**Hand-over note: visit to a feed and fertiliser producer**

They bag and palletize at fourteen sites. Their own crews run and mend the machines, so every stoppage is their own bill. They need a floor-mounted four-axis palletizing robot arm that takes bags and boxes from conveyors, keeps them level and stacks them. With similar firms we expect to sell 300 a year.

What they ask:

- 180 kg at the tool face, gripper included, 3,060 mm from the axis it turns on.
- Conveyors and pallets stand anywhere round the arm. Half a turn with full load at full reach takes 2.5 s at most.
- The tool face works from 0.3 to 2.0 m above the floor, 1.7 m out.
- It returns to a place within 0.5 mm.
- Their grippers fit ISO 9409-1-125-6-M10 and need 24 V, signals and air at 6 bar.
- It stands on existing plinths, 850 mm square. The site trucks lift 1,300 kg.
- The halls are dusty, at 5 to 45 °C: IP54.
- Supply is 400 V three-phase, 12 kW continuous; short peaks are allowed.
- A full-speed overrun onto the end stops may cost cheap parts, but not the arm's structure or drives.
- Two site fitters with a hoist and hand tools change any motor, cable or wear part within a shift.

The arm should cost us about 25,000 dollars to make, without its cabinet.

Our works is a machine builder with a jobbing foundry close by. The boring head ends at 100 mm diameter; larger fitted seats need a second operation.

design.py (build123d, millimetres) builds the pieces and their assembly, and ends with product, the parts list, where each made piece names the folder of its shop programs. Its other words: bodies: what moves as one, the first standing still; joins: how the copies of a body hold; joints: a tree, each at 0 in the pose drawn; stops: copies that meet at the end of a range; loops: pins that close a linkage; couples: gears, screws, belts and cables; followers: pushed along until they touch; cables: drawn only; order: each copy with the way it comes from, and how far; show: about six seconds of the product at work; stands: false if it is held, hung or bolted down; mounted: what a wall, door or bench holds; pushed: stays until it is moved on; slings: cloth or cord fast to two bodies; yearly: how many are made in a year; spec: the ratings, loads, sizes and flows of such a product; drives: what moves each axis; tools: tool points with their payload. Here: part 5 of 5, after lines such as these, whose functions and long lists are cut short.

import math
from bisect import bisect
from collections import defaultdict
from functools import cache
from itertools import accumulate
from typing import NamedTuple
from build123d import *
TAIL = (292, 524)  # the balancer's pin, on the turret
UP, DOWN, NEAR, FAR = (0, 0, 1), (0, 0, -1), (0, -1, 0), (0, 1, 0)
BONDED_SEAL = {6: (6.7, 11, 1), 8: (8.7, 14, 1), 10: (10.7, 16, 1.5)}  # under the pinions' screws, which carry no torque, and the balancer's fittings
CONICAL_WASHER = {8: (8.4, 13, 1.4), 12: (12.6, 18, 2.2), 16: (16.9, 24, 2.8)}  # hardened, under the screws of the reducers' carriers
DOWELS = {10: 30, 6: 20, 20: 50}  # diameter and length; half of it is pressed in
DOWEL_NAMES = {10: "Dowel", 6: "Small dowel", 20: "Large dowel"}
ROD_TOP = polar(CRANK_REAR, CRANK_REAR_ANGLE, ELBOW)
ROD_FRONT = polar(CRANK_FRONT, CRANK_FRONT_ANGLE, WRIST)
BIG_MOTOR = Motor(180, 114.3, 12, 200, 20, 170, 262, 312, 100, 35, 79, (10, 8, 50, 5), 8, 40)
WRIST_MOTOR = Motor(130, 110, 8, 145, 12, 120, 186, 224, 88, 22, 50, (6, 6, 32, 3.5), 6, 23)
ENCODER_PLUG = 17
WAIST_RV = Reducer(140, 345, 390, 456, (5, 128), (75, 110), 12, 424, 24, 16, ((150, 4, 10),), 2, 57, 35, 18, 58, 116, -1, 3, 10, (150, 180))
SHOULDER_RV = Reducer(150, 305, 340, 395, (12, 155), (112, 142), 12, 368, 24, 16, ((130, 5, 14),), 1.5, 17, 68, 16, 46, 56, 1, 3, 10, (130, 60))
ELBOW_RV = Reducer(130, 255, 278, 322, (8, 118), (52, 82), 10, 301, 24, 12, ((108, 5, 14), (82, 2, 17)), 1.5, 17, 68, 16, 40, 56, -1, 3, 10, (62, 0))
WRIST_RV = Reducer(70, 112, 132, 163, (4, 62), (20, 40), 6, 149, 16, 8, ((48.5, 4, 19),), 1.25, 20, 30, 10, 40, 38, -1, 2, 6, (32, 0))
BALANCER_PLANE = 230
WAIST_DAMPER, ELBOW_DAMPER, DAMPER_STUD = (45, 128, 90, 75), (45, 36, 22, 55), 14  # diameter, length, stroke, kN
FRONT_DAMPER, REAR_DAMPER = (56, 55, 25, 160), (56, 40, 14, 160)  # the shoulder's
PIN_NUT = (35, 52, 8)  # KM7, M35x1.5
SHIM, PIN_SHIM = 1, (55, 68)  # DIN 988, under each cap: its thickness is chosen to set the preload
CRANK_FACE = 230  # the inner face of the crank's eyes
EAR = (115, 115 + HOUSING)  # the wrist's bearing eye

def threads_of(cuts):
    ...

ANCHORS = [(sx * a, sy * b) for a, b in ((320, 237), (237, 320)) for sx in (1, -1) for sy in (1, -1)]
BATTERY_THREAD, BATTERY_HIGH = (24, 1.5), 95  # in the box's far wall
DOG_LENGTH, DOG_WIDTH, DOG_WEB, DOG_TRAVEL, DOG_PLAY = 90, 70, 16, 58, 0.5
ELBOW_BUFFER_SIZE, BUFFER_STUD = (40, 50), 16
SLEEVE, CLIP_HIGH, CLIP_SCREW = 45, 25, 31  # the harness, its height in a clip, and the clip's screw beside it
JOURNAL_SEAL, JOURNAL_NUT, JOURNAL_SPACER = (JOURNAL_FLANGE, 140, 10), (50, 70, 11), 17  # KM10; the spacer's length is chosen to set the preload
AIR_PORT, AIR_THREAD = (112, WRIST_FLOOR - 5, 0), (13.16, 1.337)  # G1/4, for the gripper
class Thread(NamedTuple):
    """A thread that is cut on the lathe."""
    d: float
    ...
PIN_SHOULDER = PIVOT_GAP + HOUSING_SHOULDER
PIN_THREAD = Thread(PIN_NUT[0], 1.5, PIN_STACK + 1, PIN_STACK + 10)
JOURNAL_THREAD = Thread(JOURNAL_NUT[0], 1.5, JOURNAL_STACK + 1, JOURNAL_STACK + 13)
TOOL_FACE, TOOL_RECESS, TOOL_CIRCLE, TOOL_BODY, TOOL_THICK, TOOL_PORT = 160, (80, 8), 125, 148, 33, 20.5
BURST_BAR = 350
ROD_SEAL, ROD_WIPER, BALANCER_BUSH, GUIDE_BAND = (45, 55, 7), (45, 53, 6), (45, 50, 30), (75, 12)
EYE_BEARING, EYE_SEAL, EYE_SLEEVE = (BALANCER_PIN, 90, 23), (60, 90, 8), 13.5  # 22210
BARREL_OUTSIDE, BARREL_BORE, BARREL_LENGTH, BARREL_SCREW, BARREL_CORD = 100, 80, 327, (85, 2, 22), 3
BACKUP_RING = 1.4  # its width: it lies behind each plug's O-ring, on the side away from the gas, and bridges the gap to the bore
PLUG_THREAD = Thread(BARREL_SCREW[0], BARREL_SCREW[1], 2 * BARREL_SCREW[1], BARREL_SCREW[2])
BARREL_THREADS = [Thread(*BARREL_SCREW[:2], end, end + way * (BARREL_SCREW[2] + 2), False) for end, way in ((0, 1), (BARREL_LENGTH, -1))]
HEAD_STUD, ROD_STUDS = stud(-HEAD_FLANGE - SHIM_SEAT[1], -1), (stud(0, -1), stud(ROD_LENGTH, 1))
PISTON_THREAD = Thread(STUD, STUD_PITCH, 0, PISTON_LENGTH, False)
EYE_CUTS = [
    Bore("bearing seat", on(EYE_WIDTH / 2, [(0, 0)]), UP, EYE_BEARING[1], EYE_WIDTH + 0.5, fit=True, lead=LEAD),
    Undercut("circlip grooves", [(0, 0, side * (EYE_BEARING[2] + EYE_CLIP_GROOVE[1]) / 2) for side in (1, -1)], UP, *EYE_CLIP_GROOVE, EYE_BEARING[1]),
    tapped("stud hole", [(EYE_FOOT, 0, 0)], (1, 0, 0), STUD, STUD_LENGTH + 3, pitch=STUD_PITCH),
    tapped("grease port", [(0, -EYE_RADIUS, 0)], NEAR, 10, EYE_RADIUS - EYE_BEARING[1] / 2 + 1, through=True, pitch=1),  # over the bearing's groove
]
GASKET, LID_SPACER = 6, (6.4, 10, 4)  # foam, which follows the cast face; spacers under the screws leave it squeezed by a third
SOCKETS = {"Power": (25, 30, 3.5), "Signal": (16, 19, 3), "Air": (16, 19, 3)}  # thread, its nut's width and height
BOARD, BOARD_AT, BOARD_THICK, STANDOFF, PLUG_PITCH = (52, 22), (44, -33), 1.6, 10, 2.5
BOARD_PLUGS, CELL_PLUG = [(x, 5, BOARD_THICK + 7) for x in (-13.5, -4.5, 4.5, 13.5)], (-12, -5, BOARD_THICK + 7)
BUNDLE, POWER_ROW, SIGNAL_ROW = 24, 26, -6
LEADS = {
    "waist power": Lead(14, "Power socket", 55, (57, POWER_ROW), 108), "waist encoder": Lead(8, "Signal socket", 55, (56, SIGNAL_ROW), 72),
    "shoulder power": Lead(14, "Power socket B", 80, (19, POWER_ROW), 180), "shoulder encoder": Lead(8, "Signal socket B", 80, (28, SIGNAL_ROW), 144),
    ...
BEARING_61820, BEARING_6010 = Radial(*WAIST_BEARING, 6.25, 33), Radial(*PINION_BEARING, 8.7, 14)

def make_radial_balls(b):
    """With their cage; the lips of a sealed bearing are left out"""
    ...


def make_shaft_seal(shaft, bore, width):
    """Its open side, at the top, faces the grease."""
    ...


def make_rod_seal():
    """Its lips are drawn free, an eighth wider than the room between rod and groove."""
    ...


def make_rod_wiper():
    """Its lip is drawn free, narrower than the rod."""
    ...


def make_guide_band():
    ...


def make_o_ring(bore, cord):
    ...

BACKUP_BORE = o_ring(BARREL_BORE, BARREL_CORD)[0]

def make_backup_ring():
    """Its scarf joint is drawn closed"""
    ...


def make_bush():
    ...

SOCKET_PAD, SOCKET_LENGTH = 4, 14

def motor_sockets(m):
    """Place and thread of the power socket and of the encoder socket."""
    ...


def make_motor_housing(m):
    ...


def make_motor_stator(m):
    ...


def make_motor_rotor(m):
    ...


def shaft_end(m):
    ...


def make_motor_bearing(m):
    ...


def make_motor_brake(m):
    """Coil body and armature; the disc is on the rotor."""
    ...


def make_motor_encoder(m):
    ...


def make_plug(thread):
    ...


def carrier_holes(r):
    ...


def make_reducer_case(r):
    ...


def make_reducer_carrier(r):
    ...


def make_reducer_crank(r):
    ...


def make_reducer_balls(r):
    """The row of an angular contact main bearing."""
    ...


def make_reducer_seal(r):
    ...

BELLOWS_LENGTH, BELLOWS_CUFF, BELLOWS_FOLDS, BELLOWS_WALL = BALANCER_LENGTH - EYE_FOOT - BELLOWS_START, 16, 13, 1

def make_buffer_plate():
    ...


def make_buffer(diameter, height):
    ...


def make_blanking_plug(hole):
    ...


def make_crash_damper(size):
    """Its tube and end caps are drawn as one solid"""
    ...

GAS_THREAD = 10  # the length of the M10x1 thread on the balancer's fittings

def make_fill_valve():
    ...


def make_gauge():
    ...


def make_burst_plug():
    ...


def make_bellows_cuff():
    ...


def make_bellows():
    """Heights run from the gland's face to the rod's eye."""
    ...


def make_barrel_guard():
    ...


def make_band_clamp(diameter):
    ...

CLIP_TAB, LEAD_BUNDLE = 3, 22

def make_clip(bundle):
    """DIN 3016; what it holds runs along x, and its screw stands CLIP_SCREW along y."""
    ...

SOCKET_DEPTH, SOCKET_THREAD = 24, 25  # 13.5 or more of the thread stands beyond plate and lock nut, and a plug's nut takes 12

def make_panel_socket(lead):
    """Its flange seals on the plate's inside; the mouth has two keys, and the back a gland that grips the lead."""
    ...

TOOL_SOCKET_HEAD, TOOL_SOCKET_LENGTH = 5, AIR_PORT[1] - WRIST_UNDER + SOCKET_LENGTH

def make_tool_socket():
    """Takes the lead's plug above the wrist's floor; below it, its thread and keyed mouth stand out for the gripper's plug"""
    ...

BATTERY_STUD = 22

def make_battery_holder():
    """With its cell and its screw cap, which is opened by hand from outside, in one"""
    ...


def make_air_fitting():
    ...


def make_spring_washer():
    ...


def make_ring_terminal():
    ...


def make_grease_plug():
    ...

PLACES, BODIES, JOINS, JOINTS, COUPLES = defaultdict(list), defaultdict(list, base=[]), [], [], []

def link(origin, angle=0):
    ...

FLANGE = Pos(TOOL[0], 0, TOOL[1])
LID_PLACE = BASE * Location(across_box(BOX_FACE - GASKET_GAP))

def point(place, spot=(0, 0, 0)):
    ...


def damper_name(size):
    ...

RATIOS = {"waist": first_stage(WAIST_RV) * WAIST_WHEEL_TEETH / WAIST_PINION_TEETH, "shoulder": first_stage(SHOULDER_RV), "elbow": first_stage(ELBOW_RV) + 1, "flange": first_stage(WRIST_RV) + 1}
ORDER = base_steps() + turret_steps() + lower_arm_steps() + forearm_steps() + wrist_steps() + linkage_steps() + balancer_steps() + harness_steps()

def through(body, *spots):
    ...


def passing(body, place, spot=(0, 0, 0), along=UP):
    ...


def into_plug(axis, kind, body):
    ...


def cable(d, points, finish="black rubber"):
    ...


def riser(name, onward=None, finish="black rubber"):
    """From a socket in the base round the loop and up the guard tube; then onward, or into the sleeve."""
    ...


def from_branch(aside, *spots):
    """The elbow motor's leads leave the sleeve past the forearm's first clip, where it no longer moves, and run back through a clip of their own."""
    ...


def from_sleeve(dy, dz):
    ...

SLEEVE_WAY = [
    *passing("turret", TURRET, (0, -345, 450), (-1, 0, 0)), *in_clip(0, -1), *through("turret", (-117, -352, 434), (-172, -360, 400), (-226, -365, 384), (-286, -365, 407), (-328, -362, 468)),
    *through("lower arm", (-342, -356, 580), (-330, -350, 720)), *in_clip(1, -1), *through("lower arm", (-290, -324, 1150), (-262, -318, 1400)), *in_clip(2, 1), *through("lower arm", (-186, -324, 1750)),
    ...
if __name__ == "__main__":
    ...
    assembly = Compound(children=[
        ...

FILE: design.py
        *[place * make_radial_balls(BEARING_6010) for place in PLACES["Bearing 6010 balls"]],  # Bearing 6010 balls
        *[place * make_radial_balls(BEARING_61820) for place in PLACES["Bearing 61820 balls"]],  # Bearing 61820 balls
        *[place * make_shaft_seal(35, 52, 7) for place in PLACES["Shaft seal 35x52x7"]],  # Shaft seal 35x52x7
        *[place * make_shaft_seal(45, 62, 8) for place in PLACES["Shaft seal 45x62x8"]],  # Shaft seal 45x62x8
        *[place * make_shaft_seal(50, 68, 8) for place in PLACES["Shaft seal 50x68x8"]],  # Shaft seal 50x68x8
        *[place * make_shaft_seal(50, 72, 8) for place in PLACES["Shaft seal 50x72x8"]],  # Shaft seal 50x72x8
        *[place * make_shaft_seal(*EYE_SEAL) for place in PLACES["Shaft seal 60x90x8"]],  # Shaft seal 60x90x8
        *[place * make_shaft_seal(*JOURNAL_SEAL) for place in PLACES["Shaft seal 120x140x10"]],  # Shaft seal 120x140x10
        *[place * make_shaft_seal(80, 100, 10) for place in PLACES["Shaft seal 80x100x10"]],  # Shaft seal 80x100x10
        *[place * make_rod_seal() for place in PLACES["Rod seal"]],  # Rod seal
        *[place * make_rod_wiper() for place in PLACES["Rod wiper"]],  # Rod wiper
        *[place * make_guide_band() for place in PLACES["Guide band"]],  # Guide band
        *[place * make_o_ring(64.8, 2) for place in PLACES["O-ring 64.8x2"]],  # O-ring 64.8x2
        *[place * make_o_ring(74.8, 2) for place in PLACES["O-ring 74.8x2"]],  # O-ring 74.8x2
        *[place * make_o_ring(75.2, 3) for place in PLACES["O-ring 75.2x3"]],  # O-ring 75.2x3
        *[place * make_o_ring(96.8, 2) for place in PLACES["O-ring 96.8x2"]],  # O-ring 96.8x2
        *[place * make_o_ring(108.8, 2) for place in PLACES["O-ring 108.8x2"]],  # O-ring 108.8x2
        *[place * make_o_ring(128.8, 2) for place in PLACES["O-ring 128.8x2"]],  # O-ring 128.8x2
        *[place * make_o_ring(250.2, 3) for place in PLACES["O-ring 250.2x3"]],  # O-ring 250.2x3
        *[place * make_o_ring(273.2, 3) for place in PLACES["O-ring 273.2x3"]],  # O-ring 273.2x3
        *[place * make_o_ring(300.2, 3) for place in PLACES["O-ring 300.2x3"]],  # O-ring 300.2x3
        *[place * make_o_ring(335.2, 3) for place in PLACES["O-ring 335.2x3"]],  # O-ring 335.2x3
        *[place * make_o_ring(340.2, 3) for place in PLACES["O-ring 340.2x3"]],  # O-ring 340.2x3
        *[place * make_o_ring(385.2, 3) for place in PLACES["O-ring 385.2x3"]],  # O-ring 385.2x3
        *[place * make_backup_ring() for place in PLACES["Back-up ring"]],  # Back-up ring
        *[place * make_bush() for place in PLACES["Bush"]],  # Bush
        *[place * make_motor_housing(BIG_MOTOR) for place in PLACES["Large motor housing"]],  # Large motor housing
        *[place * make_motor_housing(WRIST_MOTOR) for place in PLACES["Small motor housing"]],  # Small motor housing
        *[place * make_motor_stator(BIG_MOTOR) for place in PLACES["Large motor stator"]],  # Large motor stator
        *[place * make_motor_stator(WRIST_MOTOR) for place in PLACES["Small motor stator"]],  # Small motor stator
        *[place * make_motor_rotor(BIG_MOTOR) for place in PLACES["Large motor rotor"]],  # Large motor rotor
        *[place * make_motor_rotor(WRIST_MOTOR) for place in PLACES["Small motor rotor"]],  # Small motor rotor
        *[place * make_motor_bearing(BIG_MOTOR) for place in PLACES["Large motor bearing"]],  # Large motor bearing
        *[place * make_motor_bearing(WRIST_MOTOR) for place in PLACES["Small motor bearing"]],  # Small motor bearing
        *[place * make_motor_brake(BIG_MOTOR) for place in PLACES["Large motor brake"]],  # Large motor brake
        *[place * make_motor_brake(WRIST_MOTOR) for place in PLACES["Small motor brake"]],  # Small motor brake
        *[place * make_motor_encoder(BIG_MOTOR) for place in PLACES["Large motor encoder"]],  # Large motor encoder
        *[place * make_motor_encoder(WRIST_MOTOR) for place in PLACES["Small motor encoder"]],  # Small motor encoder
        *[place * make_plug(17) for place in PLACES["Plug M17"]],  # Plug M17
        *[place * make_plug(23) for place in PLACES["Plug M23"]],  # Plug M23
        *[place * make_plug(40) for place in PLACES["Plug M40"]],  # Plug M40
        *[place * make_reducer_case(ELBOW_RV) for place in PLACES["Elbow reducer case"]],  # Elbow reducer case
        *[place * make_reducer_case(WRIST_RV) for place in PLACES["Flange reducer case"]],  # Flange reducer case
        *[place * make_reducer_case(SHOULDER_RV) for place in PLACES["Shoulder reducer case"]],  # Shoulder reducer case
        *[place * make_reducer_case(WAIST_RV) for place in PLACES["Waist reducer case"]],  # Waist reducer case
        *[place * make_reducer_carrier(ELBOW_RV) for place in PLACES["Elbow reducer carrier"]],  # Elbow reducer carrier
        *[place * make_reducer_carrier(WRIST_RV) for place in PLACES["Flange reducer carrier"]],  # Flange reducer carrier
        *[place * make_reducer_carrier(SHOULDER_RV) for place in PLACES["Shoulder reducer carrier"]],  # Shoulder reducer carrier
        *[place * make_reducer_carrier(WAIST_RV) for place in PLACES["Waist reducer carrier"]],  # Waist reducer carrier
        *[place * make_reducer_crank(ELBOW_RV) for place in PLACES["Elbow reducer crank"]],  # Elbow reducer crank
        *[place * make_reducer_crank(WRIST_RV) for place in PLACES["Flange reducer crank"]],  # Flange reducer crank
        *[place * make_reducer_crank(SHOULDER_RV) for place in PLACES["Shoulder reducer crank"]],  # Shoulder reducer crank
        *[place * make_reducer_crank(WAIST_RV) for place in PLACES["Waist reducer crank"]],  # Waist reducer crank
        *[place * make_reducer_balls(ELBOW_RV) for place in PLACES["Elbow reducer main bearing"]],  # Elbow reducer main bearing
        *[place * make_reducer_balls(WRIST_RV) for place in PLACES["Flange reducer main bearing"]],  # Flange reducer main bearing
        *[place * make_reducer_balls(SHOULDER_RV) for place in PLACES["Shoulder reducer main bearing"]],  # Shoulder reducer main bearing
        *[place * make_reducer_balls(WAIST_RV) for place in PLACES["Waist reducer main bearing"]],  # Waist reducer main bearing
        *[place * make_reducer_seal(ELBOW_RV) for place in PLACES["Elbow reducer seal"]],  # Elbow reducer seal
        *[place * make_reducer_seal(WRIST_RV) for place in PLACES["Flange reducer seal"]],  # Flange reducer seal
        *[place * make_reducer_seal(SHOULDER_RV) for place in PLACES["Shoulder reducer seal"]],  # Shoulder reducer seal
        *[place * make_reducer_seal(WAIST_RV) for place in PLACES["Waist reducer seal"]],  # Waist reducer seal
        *[place * make_buffer_plate() for place in PLACES["Buffer 40x50 stud"]],  # Buffer 40x50 stud
        *[place * make_buffer(*ELBOW_BUFFER_SIZE) for place in PLACES["Buffer 40x50"]],  # Buffer 40x50
        *[place * make_blanking_plug(50) for place in PLACES["Blanking plug 50"]],  # Blanking plug 50
        *[place * make_blanking_plug(76) for place in PLACES["Blanking plug 76"]],  # Blanking plug 76
        *[place * make_fill_valve() for place in PLACES["Fill valve"]],  # Fill valve
        *[place * make_gauge() for place in PLACES["Gauge"]],  # Gauge
        *[place * make_burst_plug() for place in PLACES["Burst plug"]],  # Burst plug
        *[place * make_crash_damper(WAIST_DAMPER) for place in PLACES["Crash damper 45x128"]],  # Crash damper 45x128
        *[place * make_crash_damper(ELBOW_DAMPER) for place in PLACES["Crash damper 45x36"]],  # Crash damper 45x36
        *[place * make_crash_damper(FRONT_DAMPER) for place in PLACES["Crash damper 56x55"]],  # Crash damper 56x55
        *[place * make_crash_damper(REAR_DAMPER) for place in PLACES["Crash damper 56x40"]],  # Crash damper 56x40
        *[place * make_bellows_cuff() for place in PLACES["Bellows cuff"]],  # Bellows cuff
        *[place * make_bellows() for place in PLACES["Bellows"]],  # Bellows
        *[place * make_barrel_guard() for place in PLACES["Barrel guard"]],  # Barrel guard
        *[place * make_band_clamp(ROD_SEAL[0] + 2 * BELLOWS_WALL) for place in PLACES["Band clamp 47"]],  # Band clamp 47
        *[place * make_band_clamp(102) for place in PLACES["Band clamp 102"]],  # Band clamp 102
        *[place * make_clip(SLEEVE) for place in PLACES["Harness clip"]],  # Harness clip
        *[place * make_clip(LEAD_BUNDLE) for place in PLACES["Lead clip"]],  # Lead clip
        *[place * make_panel_socket(LEADS["air"]) for place in PLACES["Air socket"]],  # Air socket
        *[place * make_panel_socket(LEADS["waist power"]) for place in PLACES["Power socket"]],  # Power socket
        *[place * make_panel_socket(LEADS["shoulder power"]) for place in PLACES["Power socket B"]],  # Power socket B
        *[place * make_panel_socket(LEADS["elbow power"]) for place in PLACES["Power socket C"]],  # Power socket C
        *[place * make_panel_socket(LEADS["flange power"]) for place in PLACES["Power socket D"]],  # Power socket D
        *[place * make_panel_socket(LEADS["waist encoder"]) for place in PLACES["Signal socket"]],  # Signal socket
        *[place * make_panel_socket(LEADS["shoulder encoder"]) for place in PLACES["Signal socket B"]],  # Signal socket B
        *[place * make_panel_socket(LEADS["elbow encoder"]) for place in PLACES["Signal socket C"]],  # Signal socket C
        *[place * make_panel_socket(LEADS["flange encoder"]) for place in PLACES["Signal socket D"]],  # Signal socket D

        *[place * make_panel_socket(LEADS["tool"]) for place in PLACES["Signal socket E"]],  # Signal socket E
        *[place * make_tool_socket() for place in PLACES["Tool socket"]],  # Tool socket
        *[place * make_battery_holder() for place in PLACES["Battery holder"]],  # Battery holder
        *[place * make_air_fitting() for place in PLACES["Air fitting"]],  # Air fitting
        *[place * make_spring_washer() for place in PLACES["Spring washer"]],  # Spring washer
        *[place * make_ring_terminal() for place in PLACES["Earth terminal"]],  # Earth terminal
        *[place * make_grease_plug() for place in PLACES["Grease plug"]],  # Grease plug
    ])

YELLOW, BLACK, MOTOR_BLACK = "#f2a61a paint", "#1e2024 paint", "#141416 paint"


def made(name, material, finish, threads=()):
    return {name: {"folder": name.lower().replace(" ", "_"), "material": material, "finish": finish, **({"threads": list(threads)} if threads else {})}}


def bought(name, sold_as, material, finish, grams, threads=(), **more):
    return {name: {"bought": sold_as, "material": material, "finish": finish, "grams": grams, **({"threads": list(threads)} if threads else {}), **more}}


def thread(d, pitch, start, end, male=True):
    return Thread(d, pitch, start, end, male).listed()


def motor_pieces(size, m, sold_as, grams):
    sockets = [{"male": True, "d": d, "pitch": 1.5 if d > 30 else 1, "from": point(place), "to": point(place, (0, 0, SOCKET_LENGTH))} for place, d in motor_sockets(m)]
    parts = [("housing", "aluminium A380", MOTOR_BLACK, sockets), ("stator", "copper", "copper", ()), ("rotor", "steel C45", "bright steel", threads_of(shaft_end(m))),
             ("bearing", "bearing steel 100Cr6", "ground steel", ()), ("brake", "mild steel S235", "zinc steel", ()), ("encoder", "PBT-GF30", "dark green plastic", ())]
    return {k: v for (part, material, finish, threads), g in zip(parts, grams) for k, v in bought(f"{size} motor {part}", sold_as, material, finish, g, threads).items()}


def reducer_pieces(axis, r, sold_as, finish, grams):
    parts = [("case", "alloy steel 42CrMo4", finish, ()), ("carrier", "alloy steel 42CrMo4", "bright steel", threads_of(carrier_holes(r))), ("crank", "case-hardening steel 16MnCr5", "ground steel", ()),
             ("main bearing", "bearing steel 100Cr6", "chrome", ()), ("seal", "rubber", "black rubber", ())]
    return {k: v for (part, material, look, threads), g in zip(parts, grams) for k, v in bought(f"{axis} reducer {part}", sold_as, material, look, g, threads).items()}


def radial_pieces(name, sold_as, grams):
    return {k: v for part, look, g in zip(("outer ring", "inner ring", "balls"), ("ground steel", "ground steel", "brass"), grams) for k, v in bought(f"{name} {part}", sold_as, BEARING_STEEL, look, g).items()}


def socket_piece(lead):
    sold_as, material, grams = {
        "Power": ("rear-mounting panel connector M25, 4 + 2 poles, earth on its shell, 630 V 30 A", "zinc", 85),
        "Signal": ("rear-mounting panel connector M16, 12 poles, 60 V 2 A", "zinc", 35),
        "Air": ("rear-mounting bulkhead air coupling M16, 8 mm tube, 10 bar", "brass", 38),
    }[lead.kind]
    return bought(lead.socket, f"{sold_as}, IP67, keys coded at {lead.coding} degrees", material, "nickel", grams, [thread(lead.thread, 1.5, 0, SOCKET_THREAD)])


def standard_pieces():
    """Cap screws are of class 12.9, and every screw and stud is set with medium threadlocker, which product has no word for"""
    pieces = {}
    for name in PLACES:
        kind, size = name.rsplit(" ", 1) if " " in name else (name, "")
        if kind in ("Screw", "Painted screw", "Countersunk screw", "Set screw"):
            standard = {"Countersunk screw": "ISO10642", "Set screw": "ISO4026"}.get(kind, "ISO4762")
            pieces[name] = {"bought": f"{standard} {size}", "finish": "#d48c12 paint" if kind == "Painted screw" or name == "Countersunk screw M8x25" else "blackened steel"}
        elif kind == "O-ring":
            pieces[name] = {"bought": f"ORING {size}"}
        elif kind == "Shaft seal":
            pieces |= bought(name, f"rotary shaft seal {size.replace('x', ' x ')}, type A, nbr", "rubber", "black rubber", round(0.6 * int(size.split("x")[0])))
        elif kind == "Bonded seal":
            pieces |= bought(name, "bonded seal {}, {} x {} x {}, nitrile, 400 bar".format(size, *BONDED_SEAL[int(size[1:])]), "mild steel S235", "zinc steel", {"M6": 0.4, "M8": 0.6, "M10": 1.2}[size])
        elif kind == "Conical washer":
            pieces |= bought(name, "conical spring washer {} for cap screws, {} x {} x {}, hardened to 45 HRC".format(size, *CONICAL_WASHER[int(size[1:])]), "spring steel", "blackened steel", {"M8": 0.8, "M12": 2.2, "M16": 5}[size])
        elif kind == "Shim":
            pieces |= bought(name, f"shim ring {size.replace('x', ' x ')} x {SHIM}, steel, DIN 988", "spring steel", "bright steel", round(int(size.split("x")[1]) ** 2 / 460))
    return pieces


CASE_STEEL, ALLOY_STEEL, BEARING_STEEL = "case-hardening steel 16MnCr5", "alloy steel 42CrMo4", "bearing steel 100Cr6"
WAIST_UNIT = "hollow cycloidal reducer with centre bearing, 35.6 to 1, 3920 N m"
BELLOWS_UNIT = "round rod bellows 100 / 45 x 250, coated fabric"
BUFFER_UNIT = "rubber stop buffer {} x {}, stud M8".format(*ELBOW_BUFFER_SIZE)

PIECES = {
    **made("Base", "ductile iron", BLACK), **made("Turret", "ductile iron", YELLOW), **made("Lower arm", "ductile iron", YELLOW), **made("Forearm", "aluminium A356", YELLOW),
    **made("Wrist housing", "aluminium A356", YELLOW), **made("Crank", "ductile iron", YELLOW), **made("Rear rod", "ductile iron", YELLOW), **made("Upper rod", "ductile iron", YELLOW),
    **made("Rod bracket", "ductile iron", YELLOW), **made("Striker", "steel C45", YELLOW), **made("Stop post", "steel C45", YELLOW), **made("Keeper", "mild steel S235", YELLOW),
    **made("Guard tube", "steel C45", "ground steel"), **made("Centre gear", CASE_STEEL, "ground steel"), **made("Waist pinion", CASE_STEEL, "ground steel"),
    **made("Arm pinion", CASE_STEEL, "ground steel"), **made("Wrist pinion", CASE_STEEL, "ground steel"), **made("Tool flange", "steel C45", "blackened steel"),
    **made("Pivot pin", ALLOY_STEEL, "ground steel", [PIN_THREAD.listed()]), **made("Pivot spacer", "steel C45", "bright steel"), **made("Pivot cap", "steel C45", YELLOW),
    **made("Crank journal", ALLOY_STEEL, "ground steel", [JOURNAL_THREAD.listed()]), **made("Journal spacer", "steel C45", "bright steel"), **made("Crank cap", "steel C45", YELLOW),
    **made("Wrist pin", ALLOY_STEEL, "ground steel"), **made("Wrist sleeve", ALLOY_STEEL, "ground steel"), **made("Lever pin", ALLOY_STEEL, YELLOW), **made("Tail pin", ALLOY_STEEL, "ground steel"),
    **made("Balancer barrel", "structural steel S355", BLACK, [t.listed() for t in BARREL_THREADS]), **made("Balancer head", "steel C45", "blackened steel", [PLUG_THREAD.listed(), HEAD_STUD[0].listed()]),
    **made("Balancer gland", "steel C45", "blackened steel", [PLUG_THREAD.listed()]), **made("Balancer rod", ALLOY_STEEL, "chrome", [t.listed() for t, _ in ROD_STUDS]),
    **made("Balancer piston", "cast iron", "bright steel", [PISTON_THREAD.listed()]), **made("Balancer eye", "steel C45", "blackened steel", threads_of(EYE_CUTS)),
    **made("Connector plate", "mild steel S235", BLACK), **made("Gasket", "foam", "black rubber"), **made("Battery board", "FR4", "green"),
    **made("Floor plate", "mild steel S235", BLACK), **made("Waist grommet", "rubber NBR", "black rubber"), **made("Wall grommet", "rubber NBR", "black rubber"),
    **made("Clip plate", "mild steel S235", BLACK), **made("Harness cover", "mild steel S235", BLACK),
    **made("Shoulder pinion", CASE_STEEL, "ground steel"), **made("Eye sleeve", ALLOY_STEEL, "ground steel"),
    **made("Stop dog", ALLOY_STEEL, "blackened steel"), **made("Trough cover", "structural steel S355", BLACK), **made("Stop anvil", ALLOY_STEEL, "blackened steel"),
    **motor_pieces("Large", BIG_MOTOR, "AC servo motor 180 frame, 400 V 5.5 kW, 35 N m rated, 88 N m peak, 3000 rpm at most, with 24 V brake of 72 N m, absolute encoder and PTC thermal protector", (7000, 10500, 9000, 350, 4600, 200)),
    **motor_pieces("Small", WRIST_MOTOR, "AC servo motor 130 frame, 400 V 2 kW, 9.55 N m rated, 24 N m peak, 3000 rpm at most, with 24 V brake of 19 N m, absolute encoder and PTC thermal protector", (2300, 2600, 2600, 150, 1300, 150)),
    **reducer_pieces("Waist", WAIST_RV, WAIST_UNIT, BLACK, (40000, 54000, 1200, 1000, 150)),
    **reducer_pieces("Shoulder", SHOULDER_RV, "cycloidal reducer, 184 to 1, 7000 N m, main bearings for 15 kN m and 46 kN", YELLOW, (30000, 52000, 2600, 1100, 130)),
    **reducer_pieces("Elbow", ELBOW_RV, "cycloidal reducer, 161 to 1, 4410 N m", YELLOW, (14500, 25000, 2100, 680, 100)),
    **reducer_pieces("Flange", WRIST_RV, "cycloidal reducer, 61 to 1, 412 N m", YELLOW, (3000, 3000, 160, 100, 30)),
    **radial_pieces("Waist reducer centre", WAIST_UNIT, (142, 127, 38)),
    **radial_pieces("Bearing 61820", "thin section ball bearing 61820, 100 x 125 x 13", (142, 127, 38)),
    **radial_pieces("Bearing 6010", "sealed ball bearing 6010-2RS, 50 x 80 x 16", (122, 88, 50)),
    **bought("Bearing 32008 outer ring", "taper roller bearing 32008, 40 x 68 x 19", BEARING_STEEL, "ground steel", 89),
    **bought("Bearing 32008 inner ring", "taper roller bearing 32008, 40 x 68 x 19", BEARING_STEEL, "ground steel", 181),
    **bought("Bearing 32211 outer ring", "taper roller bearing 32211, 55 x 100 x 26.75", BEARING_STEEL, "ground steel", 270),
    **bought("Bearing 32211 inner ring", "taper roller bearing 32211, 55 x 100 x 26.75", BEARING_STEEL, "ground steel", 560),
    **bought("Bearing 33115 outer ring", "taper roller bearing 33115, 75 x 125 x 37", BEARING_STEEL, "ground steel", 620),
    **bought("Bearing 33115 inner ring", "taper roller bearing 33115, 75 x 125 x 37", BEARING_STEEL, "ground steel", 1180),
    **bought("Bearing 22210 outer ring", "spherical roller bearing 22210, 50 x 90 x 23", BEARING_STEEL, "ground steel", 230),
    **bought("Bearing 22210 inner ring", "spherical roller bearing 22210, 50 x 90 x 23", BEARING_STEEL, "ground steel", 380),
    **bought("Shaft nut M35", "self-locking slotted shaft nut KM7, M35x1.5", "steel C45", "bright steel", 65, [thread(PIN_NUT[0], 1.5, 0, PIN_NUT[2], False)]),
    **bought("Shaft nut M50", "self-locking slotted shaft nut KM10, M50x1.5", "steel C45", "bright steel", 150, [thread(JOURNAL_NUT[0], 1.5, 0, JOURNAL_NUT[2], False)]),
    **bought("Key 10x8x50", "parallel key DIN6885 A 10 x 8 x 50, steel C45", "steel C45", "bright steel", 30), **bought("Key 6x6x32", "parallel key DIN6885 A 6 x 6 x 32, steel C45", "steel C45", "bright steel", 9),
    **bought("Bush", "wrapped composite bush 45 x 50 x 30", "mild steel strip with sintered bronze and PTFE lining", "tin-plated steel", 84),
    **bought("Rod seal", "gas spring rod seal 45 x 55 x 7, polyurethane u-cup, 400 bar", "TPU", "blue", 6), **bought("Rod wiper", "rod wiper seal 45 x 53 x 6, nbr", "rubber", "black rubber", 8),
    **bought("Back-up ring", f"scarf-cut back-up ring {BACKUP_BORE:g} x {BARREL_BORE} x {BACKUP_RING}, PTFE, 400 bar", "PTFE", "white plastic", 1.8, flexible=True),
    **bought("Guide band", "piston guide band 80 x 75 x 12, cut from a roll of resin-bonded fabric strip with PTFE", "fabric", "brown plastic", 9),
    **{k: v for size, grams in ((WAIST_DAMPER, 520), (ELBOW_DAMPER, 190), (FRONT_DAMPER, 460), (REAR_DAMPER, 400)) for k, v in bought(damper_name(size), "single-use crash damper {} x {}, stud M10, folds by {} at {} kN".format(*size), "mild steel S235", "zinc steel", grams, [thread(10, 1.5, 0, -DAMPER_STUD)]).items()},
    **bought("Circlip 90", "internal circlip DIN 472, 90 x 3", "spring steel", "blackened steel", 38, flexible=True),
    **bought("Fill valve", "nitrogen charging valve M10x1 with cap, 400 bar", "stainless steel 303", "bright steel", 25, [thread(10, 1, 0, -GAS_THREAD)]),
    **bought("Gauge", "pressure gauge M10x1, 25 dial, 400 bar", "stainless steel 303", "bright steel", 35, [thread(10, 1, 0, -GAS_THREAD)]),
    **bought("Burst plug", f"burst disc plug M10x1, {BURST_BAR} bar", "stainless steel 303", "bright steel", 15, [thread(10, 1, 0, -GAS_THREAD)]),
    **bought("Bellows", BELLOWS_UNIT, "fabric", "#1c1c1e rubber", 110), **bought("Bellows cuff", BELLOWS_UNIT, "fabric", "#1c1c1e rubber", 5),
    **bought("Barrel guard", "corrugated guard hose, 98 bore", "rubber CR", "#26282b rubber", 170),
    **bought("Band clamp 102", "worm-drive hose clamp 90 to 110 x 12", "stainless steel 304", "stainless steel", 38), **bought("Band clamp 47", "worm-drive hose clamp 40 to 60 x 12", "stainless steel 304", "stainless steel", 26),
    **bought("Buffer 40x50", BUFFER_UNIT, "rubber", "black rubber", 70), **bought("Buffer 40x50 stud", BUFFER_UNIT, "mild steel S235", "blackened steel", 25, [thread(8, 1.25, 0, -BUFFER_STUD)]),
    **bought("Blanking plug 76", "rubber blanking plug for a 76 hole", "rubber EPDM", "black rubber", 28), **bought("Blanking plug 50", "rubber blanking plug for a 50 hole", "rubber EPDM", "black rubber", 14),
    **bought("Grease plug", "taper screw plug DIN906 M10x1, steel, hexagon socket 5", "mild steel S235", "zinc steel", 4, [thread(10, 1, 0, -8)]),
    **bought("Harness clip", "rubber-lined P-clip DIN3016, 45 x 20", "stainless steel 304", "stainless steel", 45),
    **bought("Lead clip", "rubber-lined P-clip DIN3016, 22 x 20", "stainless steel 304", "stainless steel", 25),
    **bought("Air fitting", "push-in pneumatic fitting G1/4, 8 mm tube, straight, 10 bar", "brass", "nickel", 24, [thread(*AIR_THREAD, 0, -7)]),
    **{k: v for lead in LEADS.values() for k, v in socket_piece(lead).items()},
    **bought("Tool socket", "feed-through connector M16, 12 poles, 60 V 2 A", "zinc", "nickel", 55, [thread(16, 1.5, 0, -TOOL_SOCKET_LENGTH), thread(ENCODER_PLUG, 1, TOOL_SOCKET_HEAD, TOOL_SOCKET_HEAD + SOCKET_LENGTH)]),
    **bought("Battery holder", "sealed panel holder M24 with screw cap and a 3.6 V 2.4 Ah primary cell ER14505", "PA6", "black plastic", 40, [thread(*BATTERY_THREAD, 0, -BATTERY_STUD)]),
    **{k: v for d, across, high in SOCKETS.values() for k, v in bought(f"Lock nut M{d}", f"hex lock nut M{d}x1.5, {across} across flats, {high} high", "brass", "nickel", round(0.0085 * high * (0.866 * across ** 2 - 0.785 * d ** 2)), [thread(d, 1.5, 0, high, False)]).items()},
    **bought("Plug M40", "angled servo power plug M40, 4 + 2 poles, 630 V 70 A", "zinc", "blackened steel", 380, [thread(40, 1.5, 2, SOCKET_LENGTH, False)]),
    **bought("Plug M23", "angled servo power plug M23, 4 + 2 poles, 630 V 30 A", "zinc", "blackened steel", 130, [thread(23, 1, 2, SOCKET_LENGTH, False)]),
    **bought("Plug M17", "signal plug M17, 12 poles, 60 V 3 A", "zinc", "nickel", 55, [thread(17, 1, 2, SOCKET_LENGTH, False)]),
    **bought("Earth terminal", "crimp ring terminal M6, bare, 4-6 mm2", "copper", "tin", 2), **bought("Spring washer", "spring lock washer M6, DIN 127 B, 6.1 x 11.8 x 1.6", "spring steel", "zinc steel", 1),
    **bought("Lid spacer", "spacer sleeve {} x {} x {}, steel".format(*LID_SPACER), "mild steel S235", "zinc steel", 1.5),
    **bought("Standoff", "brass spacer pillar M3, 10 long, with a 6 stud", "brass", "brass", 2, [thread(3, 0.5, 0, -6), thread(3, 0.5, STANDOFF, STANDOFF - 6, False)]),
    **bought("Anchor bolt", "floor anchor M20 with hexagon head", "bolt steel 23MnB4", "#e8901a paint", 190), "Anchor washer": {"bought": "ISO7089 M20"},
    **{DOWEL_NAMES[d]: {"bought": f"ISO2338 {d}x{DOWELS[d]}"} for d in (10, 6)},
    **bought("Large dowel", f"hardened dowel pin ISO 8734, 20 x {DOWELS[20]}, 60 HRC", BEARING_STEEL, "ground steel", 121),
    **standard_pieces(),
}

# stop circuit: a stop button or the gate switch of the cell's fence removes the drives' torque and drops the brake contactor, so the springs set the brakes.
#   Motor rail: 0 to 400 V from the drives, each by its power socket. Waist, shoulder, elbow: 15 A rated, 37 A for a second, 4 x 4 mm2. Flange: 5 A, 13 A peak, 4 x 1.5 mm2.
#   Each motor has its own drive, poles and cable: no plug carries the sum. Each socket's keys have their own coding, so that no two leads can be crossed.
#   Brake rail: 24 V from the brake contactor, 1.3 A for each large brake and 0.8 A for the small one, on a pair in each power cable.
#   Encoder rail: 5 V, 0.15 A each, from the drives, each by its signal socket; each encoder's shielded cable also has its data pair and its motor's thermistor pair.
#   Backup rail: 3.6 V, 0.2 mA, from the cell in the holder through the board's fuse and diode to a plugged pair on each encoder's cable. The cell is changed from
#   outside, under the holder's cap, with the cabinet switched on: the encoder rail keeps the counts meanwhile.
#   Tool rail: 24 V, 2 A, from the cabinet's input and output board, by the fifth signal socket and a 12-core cable to the wrist's tool socket: supply, five valve outputs, five sensor inputs.
#   Earth: from each power socket's shell to the connector plate, by a long lead from its screw to the base's, and by the fourth core of each power cable to its motor and the link that carries it.
BOARD_PLACE, POLES = PLACES["Battery board"][0], [(-PLUG_PITCH / 2, "red plastic"), (PLUG_PITCH / 2, "black plastic")]
EARTH_WAY = [(-48, -30, -16), (-42, -34, -50), (-46, -36, -130), (-70, -34, -190), (-96, -24, -160), (-70, -16, -90), (-70, -14, -50), (-66, -4, -22)]  # both hang in the bell, so that the plate can come off
CELL_WAY = [(-60, 10, -52), (-70, 10, -110), (-76, 0, -180), (-40, -20, -200), (10, -44, -140), (30, -40, -60)]
CABLES = [
    cable(SLEEVE, SLEEVE_WAY, "#c9ccd2 fabric"),
    riser("waist power", through("turret", (-62, 62, 520), (-118, 150, 560)) + into_plug("waist", "power", "turret")),
    riser("waist encoder", through("turret", (-45, 62, 560), (-110, 130, 700), (-112, 205, 820)) + into_plug("waist", "encoder", "turret")),
    riser("shoulder power", through("turret", (-62, 45, 490), (-150, 95, 480), (-270, 110, 530)) + into_plug("shoulder", "power", "turret")),
    riser("shoulder encoder", through("turret", (-66, 72, 480), (-180, 190, 470), (-285, 290, 520)) + into_plug("shoulder", "encoder", "turret")),
    *[riser(name) for name in ("elbow power", "flange power", "elbow encoder", "flange encoder", "tool")],
    riser("air", finish="blue plastic"),
    cable(14, from_branch(4, (150, -92, -98), (136, -45, -104), (134, -8, -138)) + into_plug("elbow", "power", "forearm")),
    cable(8, from_branch(-7, (150, -108, -102), (122, -70, -150), (126, -40, -230), (140, -14, -288)) + into_plug("elbow", "encoder", "forearm")),
    cable(11, from_sleeve(6, 6) + through("wrist", (-1596, 140, 1432), (-1613, 118, 1480)) + into_plug("flange", "power", "wrist")),
    cable(8, from_sleeve(-8, 6) + through("wrist", (-1600, 156, 1440), (-1616, 162, 1520), (-1614, 152, 1598)) + into_plug("flange", "encoder", "wrist"), "grey rubber"),
    cable(8, from_sleeve(0, -8) + through("wrist", (-1572, 140, 1450), (-1545, 110, 1480), (-1512, 30, 1482)) + passing("wrist", PLACES["Air fitting"][0], (0, 0, 22), DOWN), "blue plastic"),
    cable(8, from_sleeve(-6, -6) + through("wrist", (-1580, 150, 1462), (-1552, 112, 1498), (-1515, 62, 1515)) + into_plug("tool", "signal", "wrist"), "grey rubber"),
    cable(4, passing("base", PLACES["Earth terminal"][0], (19, 0, 2.8), (1, 0, 0)) + through("base", *[point(LID_PLACE, spot) for spot in EARTH_WAY]) + passing("base", PLACES["Earth terminal"][1], (19, 0, 2.8), (-1, 0, 0)), "green plastic"),
    *[cable(1.5, passing("base", PLACES["Battery holder"][0], (0, 2 * pole, -BATTERY_STUD - 6), DOWN) + through("base", *[point(LID_PLACE * Pos(pole, 0), spot) for spot in CELL_WAY])
            + passing("base", BOARD_PLACE * Pos(pole, 0), CELL_PLUG, DOWN), colour) for pole, colour in POLES],
    *[cable(1.5, passing("base", BOARD_PLACE * Pos(pole, 0), spot) + through("base", point(LID_PLACE, (x + 6 + pole, -19, -34))) + passing("base", LID_PLACE, (x + pole, SIGNAL_ROW - 5, -SOCKET_DEPTH)), colour)
      for spot, x in zip(BOARD_PLUGS, sorted(lead.in_plate[0] for name, lead in LEADS.items() if "encoder" in name)) for pole, colour in POLES],
]

MOTOR_RPM = 3000


def drive(axis, size, number, rated, peak):
    """Rated and peak torque are the reducer's, or what the motor gives through it with a fifth lost, whichever is less."""
    return {"joint": axis, "by": [f"{size} motor stator-{number}", f"{size} motor rotor-{number}"], "rated": rated, "peak": peak, "speed": round(6 * MOTOR_RPM / RATIOS[axis]), "brake": True}


AIR_WAY = PLACES["Air fitting"][0]

product = {
    "name": "Four-axis palletizing robot, 180 kg, 3060 mm",
    "yearly": 300,
    "pieces": PIECES,
    "bodies": dict(BODIES),
    "joins": JOINS,
    "joints": JOINTS,  # the controller also keeps the forearm between 42 degrees above and 88 below its place here, short of FOREARM_STOPS, whatever the shoulder does; each range stands alone
    "loops": [
        {"between": ["rear rod", "crank"], "at": point(link(ROD_TOP), (0, 0, CRANK_FACE - PIN_SHOULDER - 24)), "axis": list(NEAR)},
        {"between": ["upper rod", "wrist"], "at": point(link(ROD_FRONT), (0, 0, sum(EAR) / 2)), "axis": list(NEAR)},
        {"between": ["balancer rod", "turret"], "at": point(link(TAIL), (0, 0, BALANCER_PLANE)), "axis": list(NEAR)},
    ],
    "couples": COUPLES,
    "followers": [{"joint": "stop dog", "between": ["Stop dog-1", "Striker-1"], "pushed": True}],
    "stops": [{"joint": "stop dog", "at": at, "between": ["Stop dog-1", f"{damper_name(WAIST_DAMPER)}-{number}"]} for number, at in ((1, -DOG_TRAVEL), (2, DOG_TRAVEL))],
    # With 180 kg at full reach the shoulder bears about 9000 N m. The balancer, which the drives can't list, leaves its drive 4700 at most, and 1800 the other way with the flange empty
    # Its thrust, 165 beside the middle of the shoulder's main bearings, tilts them with 7.1 kN m at most, and with 14.8 while the waist gives its peak
    "drives": [drive("waist", "Large", 3, 3920, 9800), drive("shoulder", "Large", 1, 5150, 12950), drive("elbow", "Large", 2, 4410, 11025), drive("flange", "Small", 1, 412, 1029)],
    "tools": [{"on": "Tool flange-1", "at": point(FLANGE), "payload_kg": 180}],
    "slings": [["Bellows-1", "balancer barrel", "balancer rod"]],
    "cables": CABLES,
    "order": ORDER,
    "show": [
        {"move": {"shoulder": 30, "elbow": -6}, "seconds": 1.2},
        {"move": {"shoulder": 0, "elbow": -14}, "seconds": 1},
        {"move": {"waist": 180, "flange": 180}, "seconds": 2},
        {"move": {"shoulder": 48, "elbow": -36}, "seconds": 1.2},
        {"move": {"shoulder": 0, "elbow": -14}, "seconds": 1},
        {"move": {"waist": 0, "elbow": 0, "flange": 0}, "seconds": 2},
    ],
    "stands": False,
    "mounted": ["Base-1", *[f"Anchor bolt-{k + 1}" for k in range(len(ANCHORS))]],
    "spec": {
        "grams": 1120000, "ip": 54, "volts": 400, "watts": 12000, "mates": [["Tool flange-1", f"PCD {TOOL_CIRCLE}"]], "loads": [{"in": "Balancer barrel-1", "bar": BURST_BAR}],
        "flows": [{"of": "air", "bar": 6, "in": point(AIR_WAY, (0, 0, 20)), "out": point(AIR_WAY, (0, 0, -20)), "open": {}, "bore": 5}],  # from the tube's end; its way from the base is among the cables
    },
}
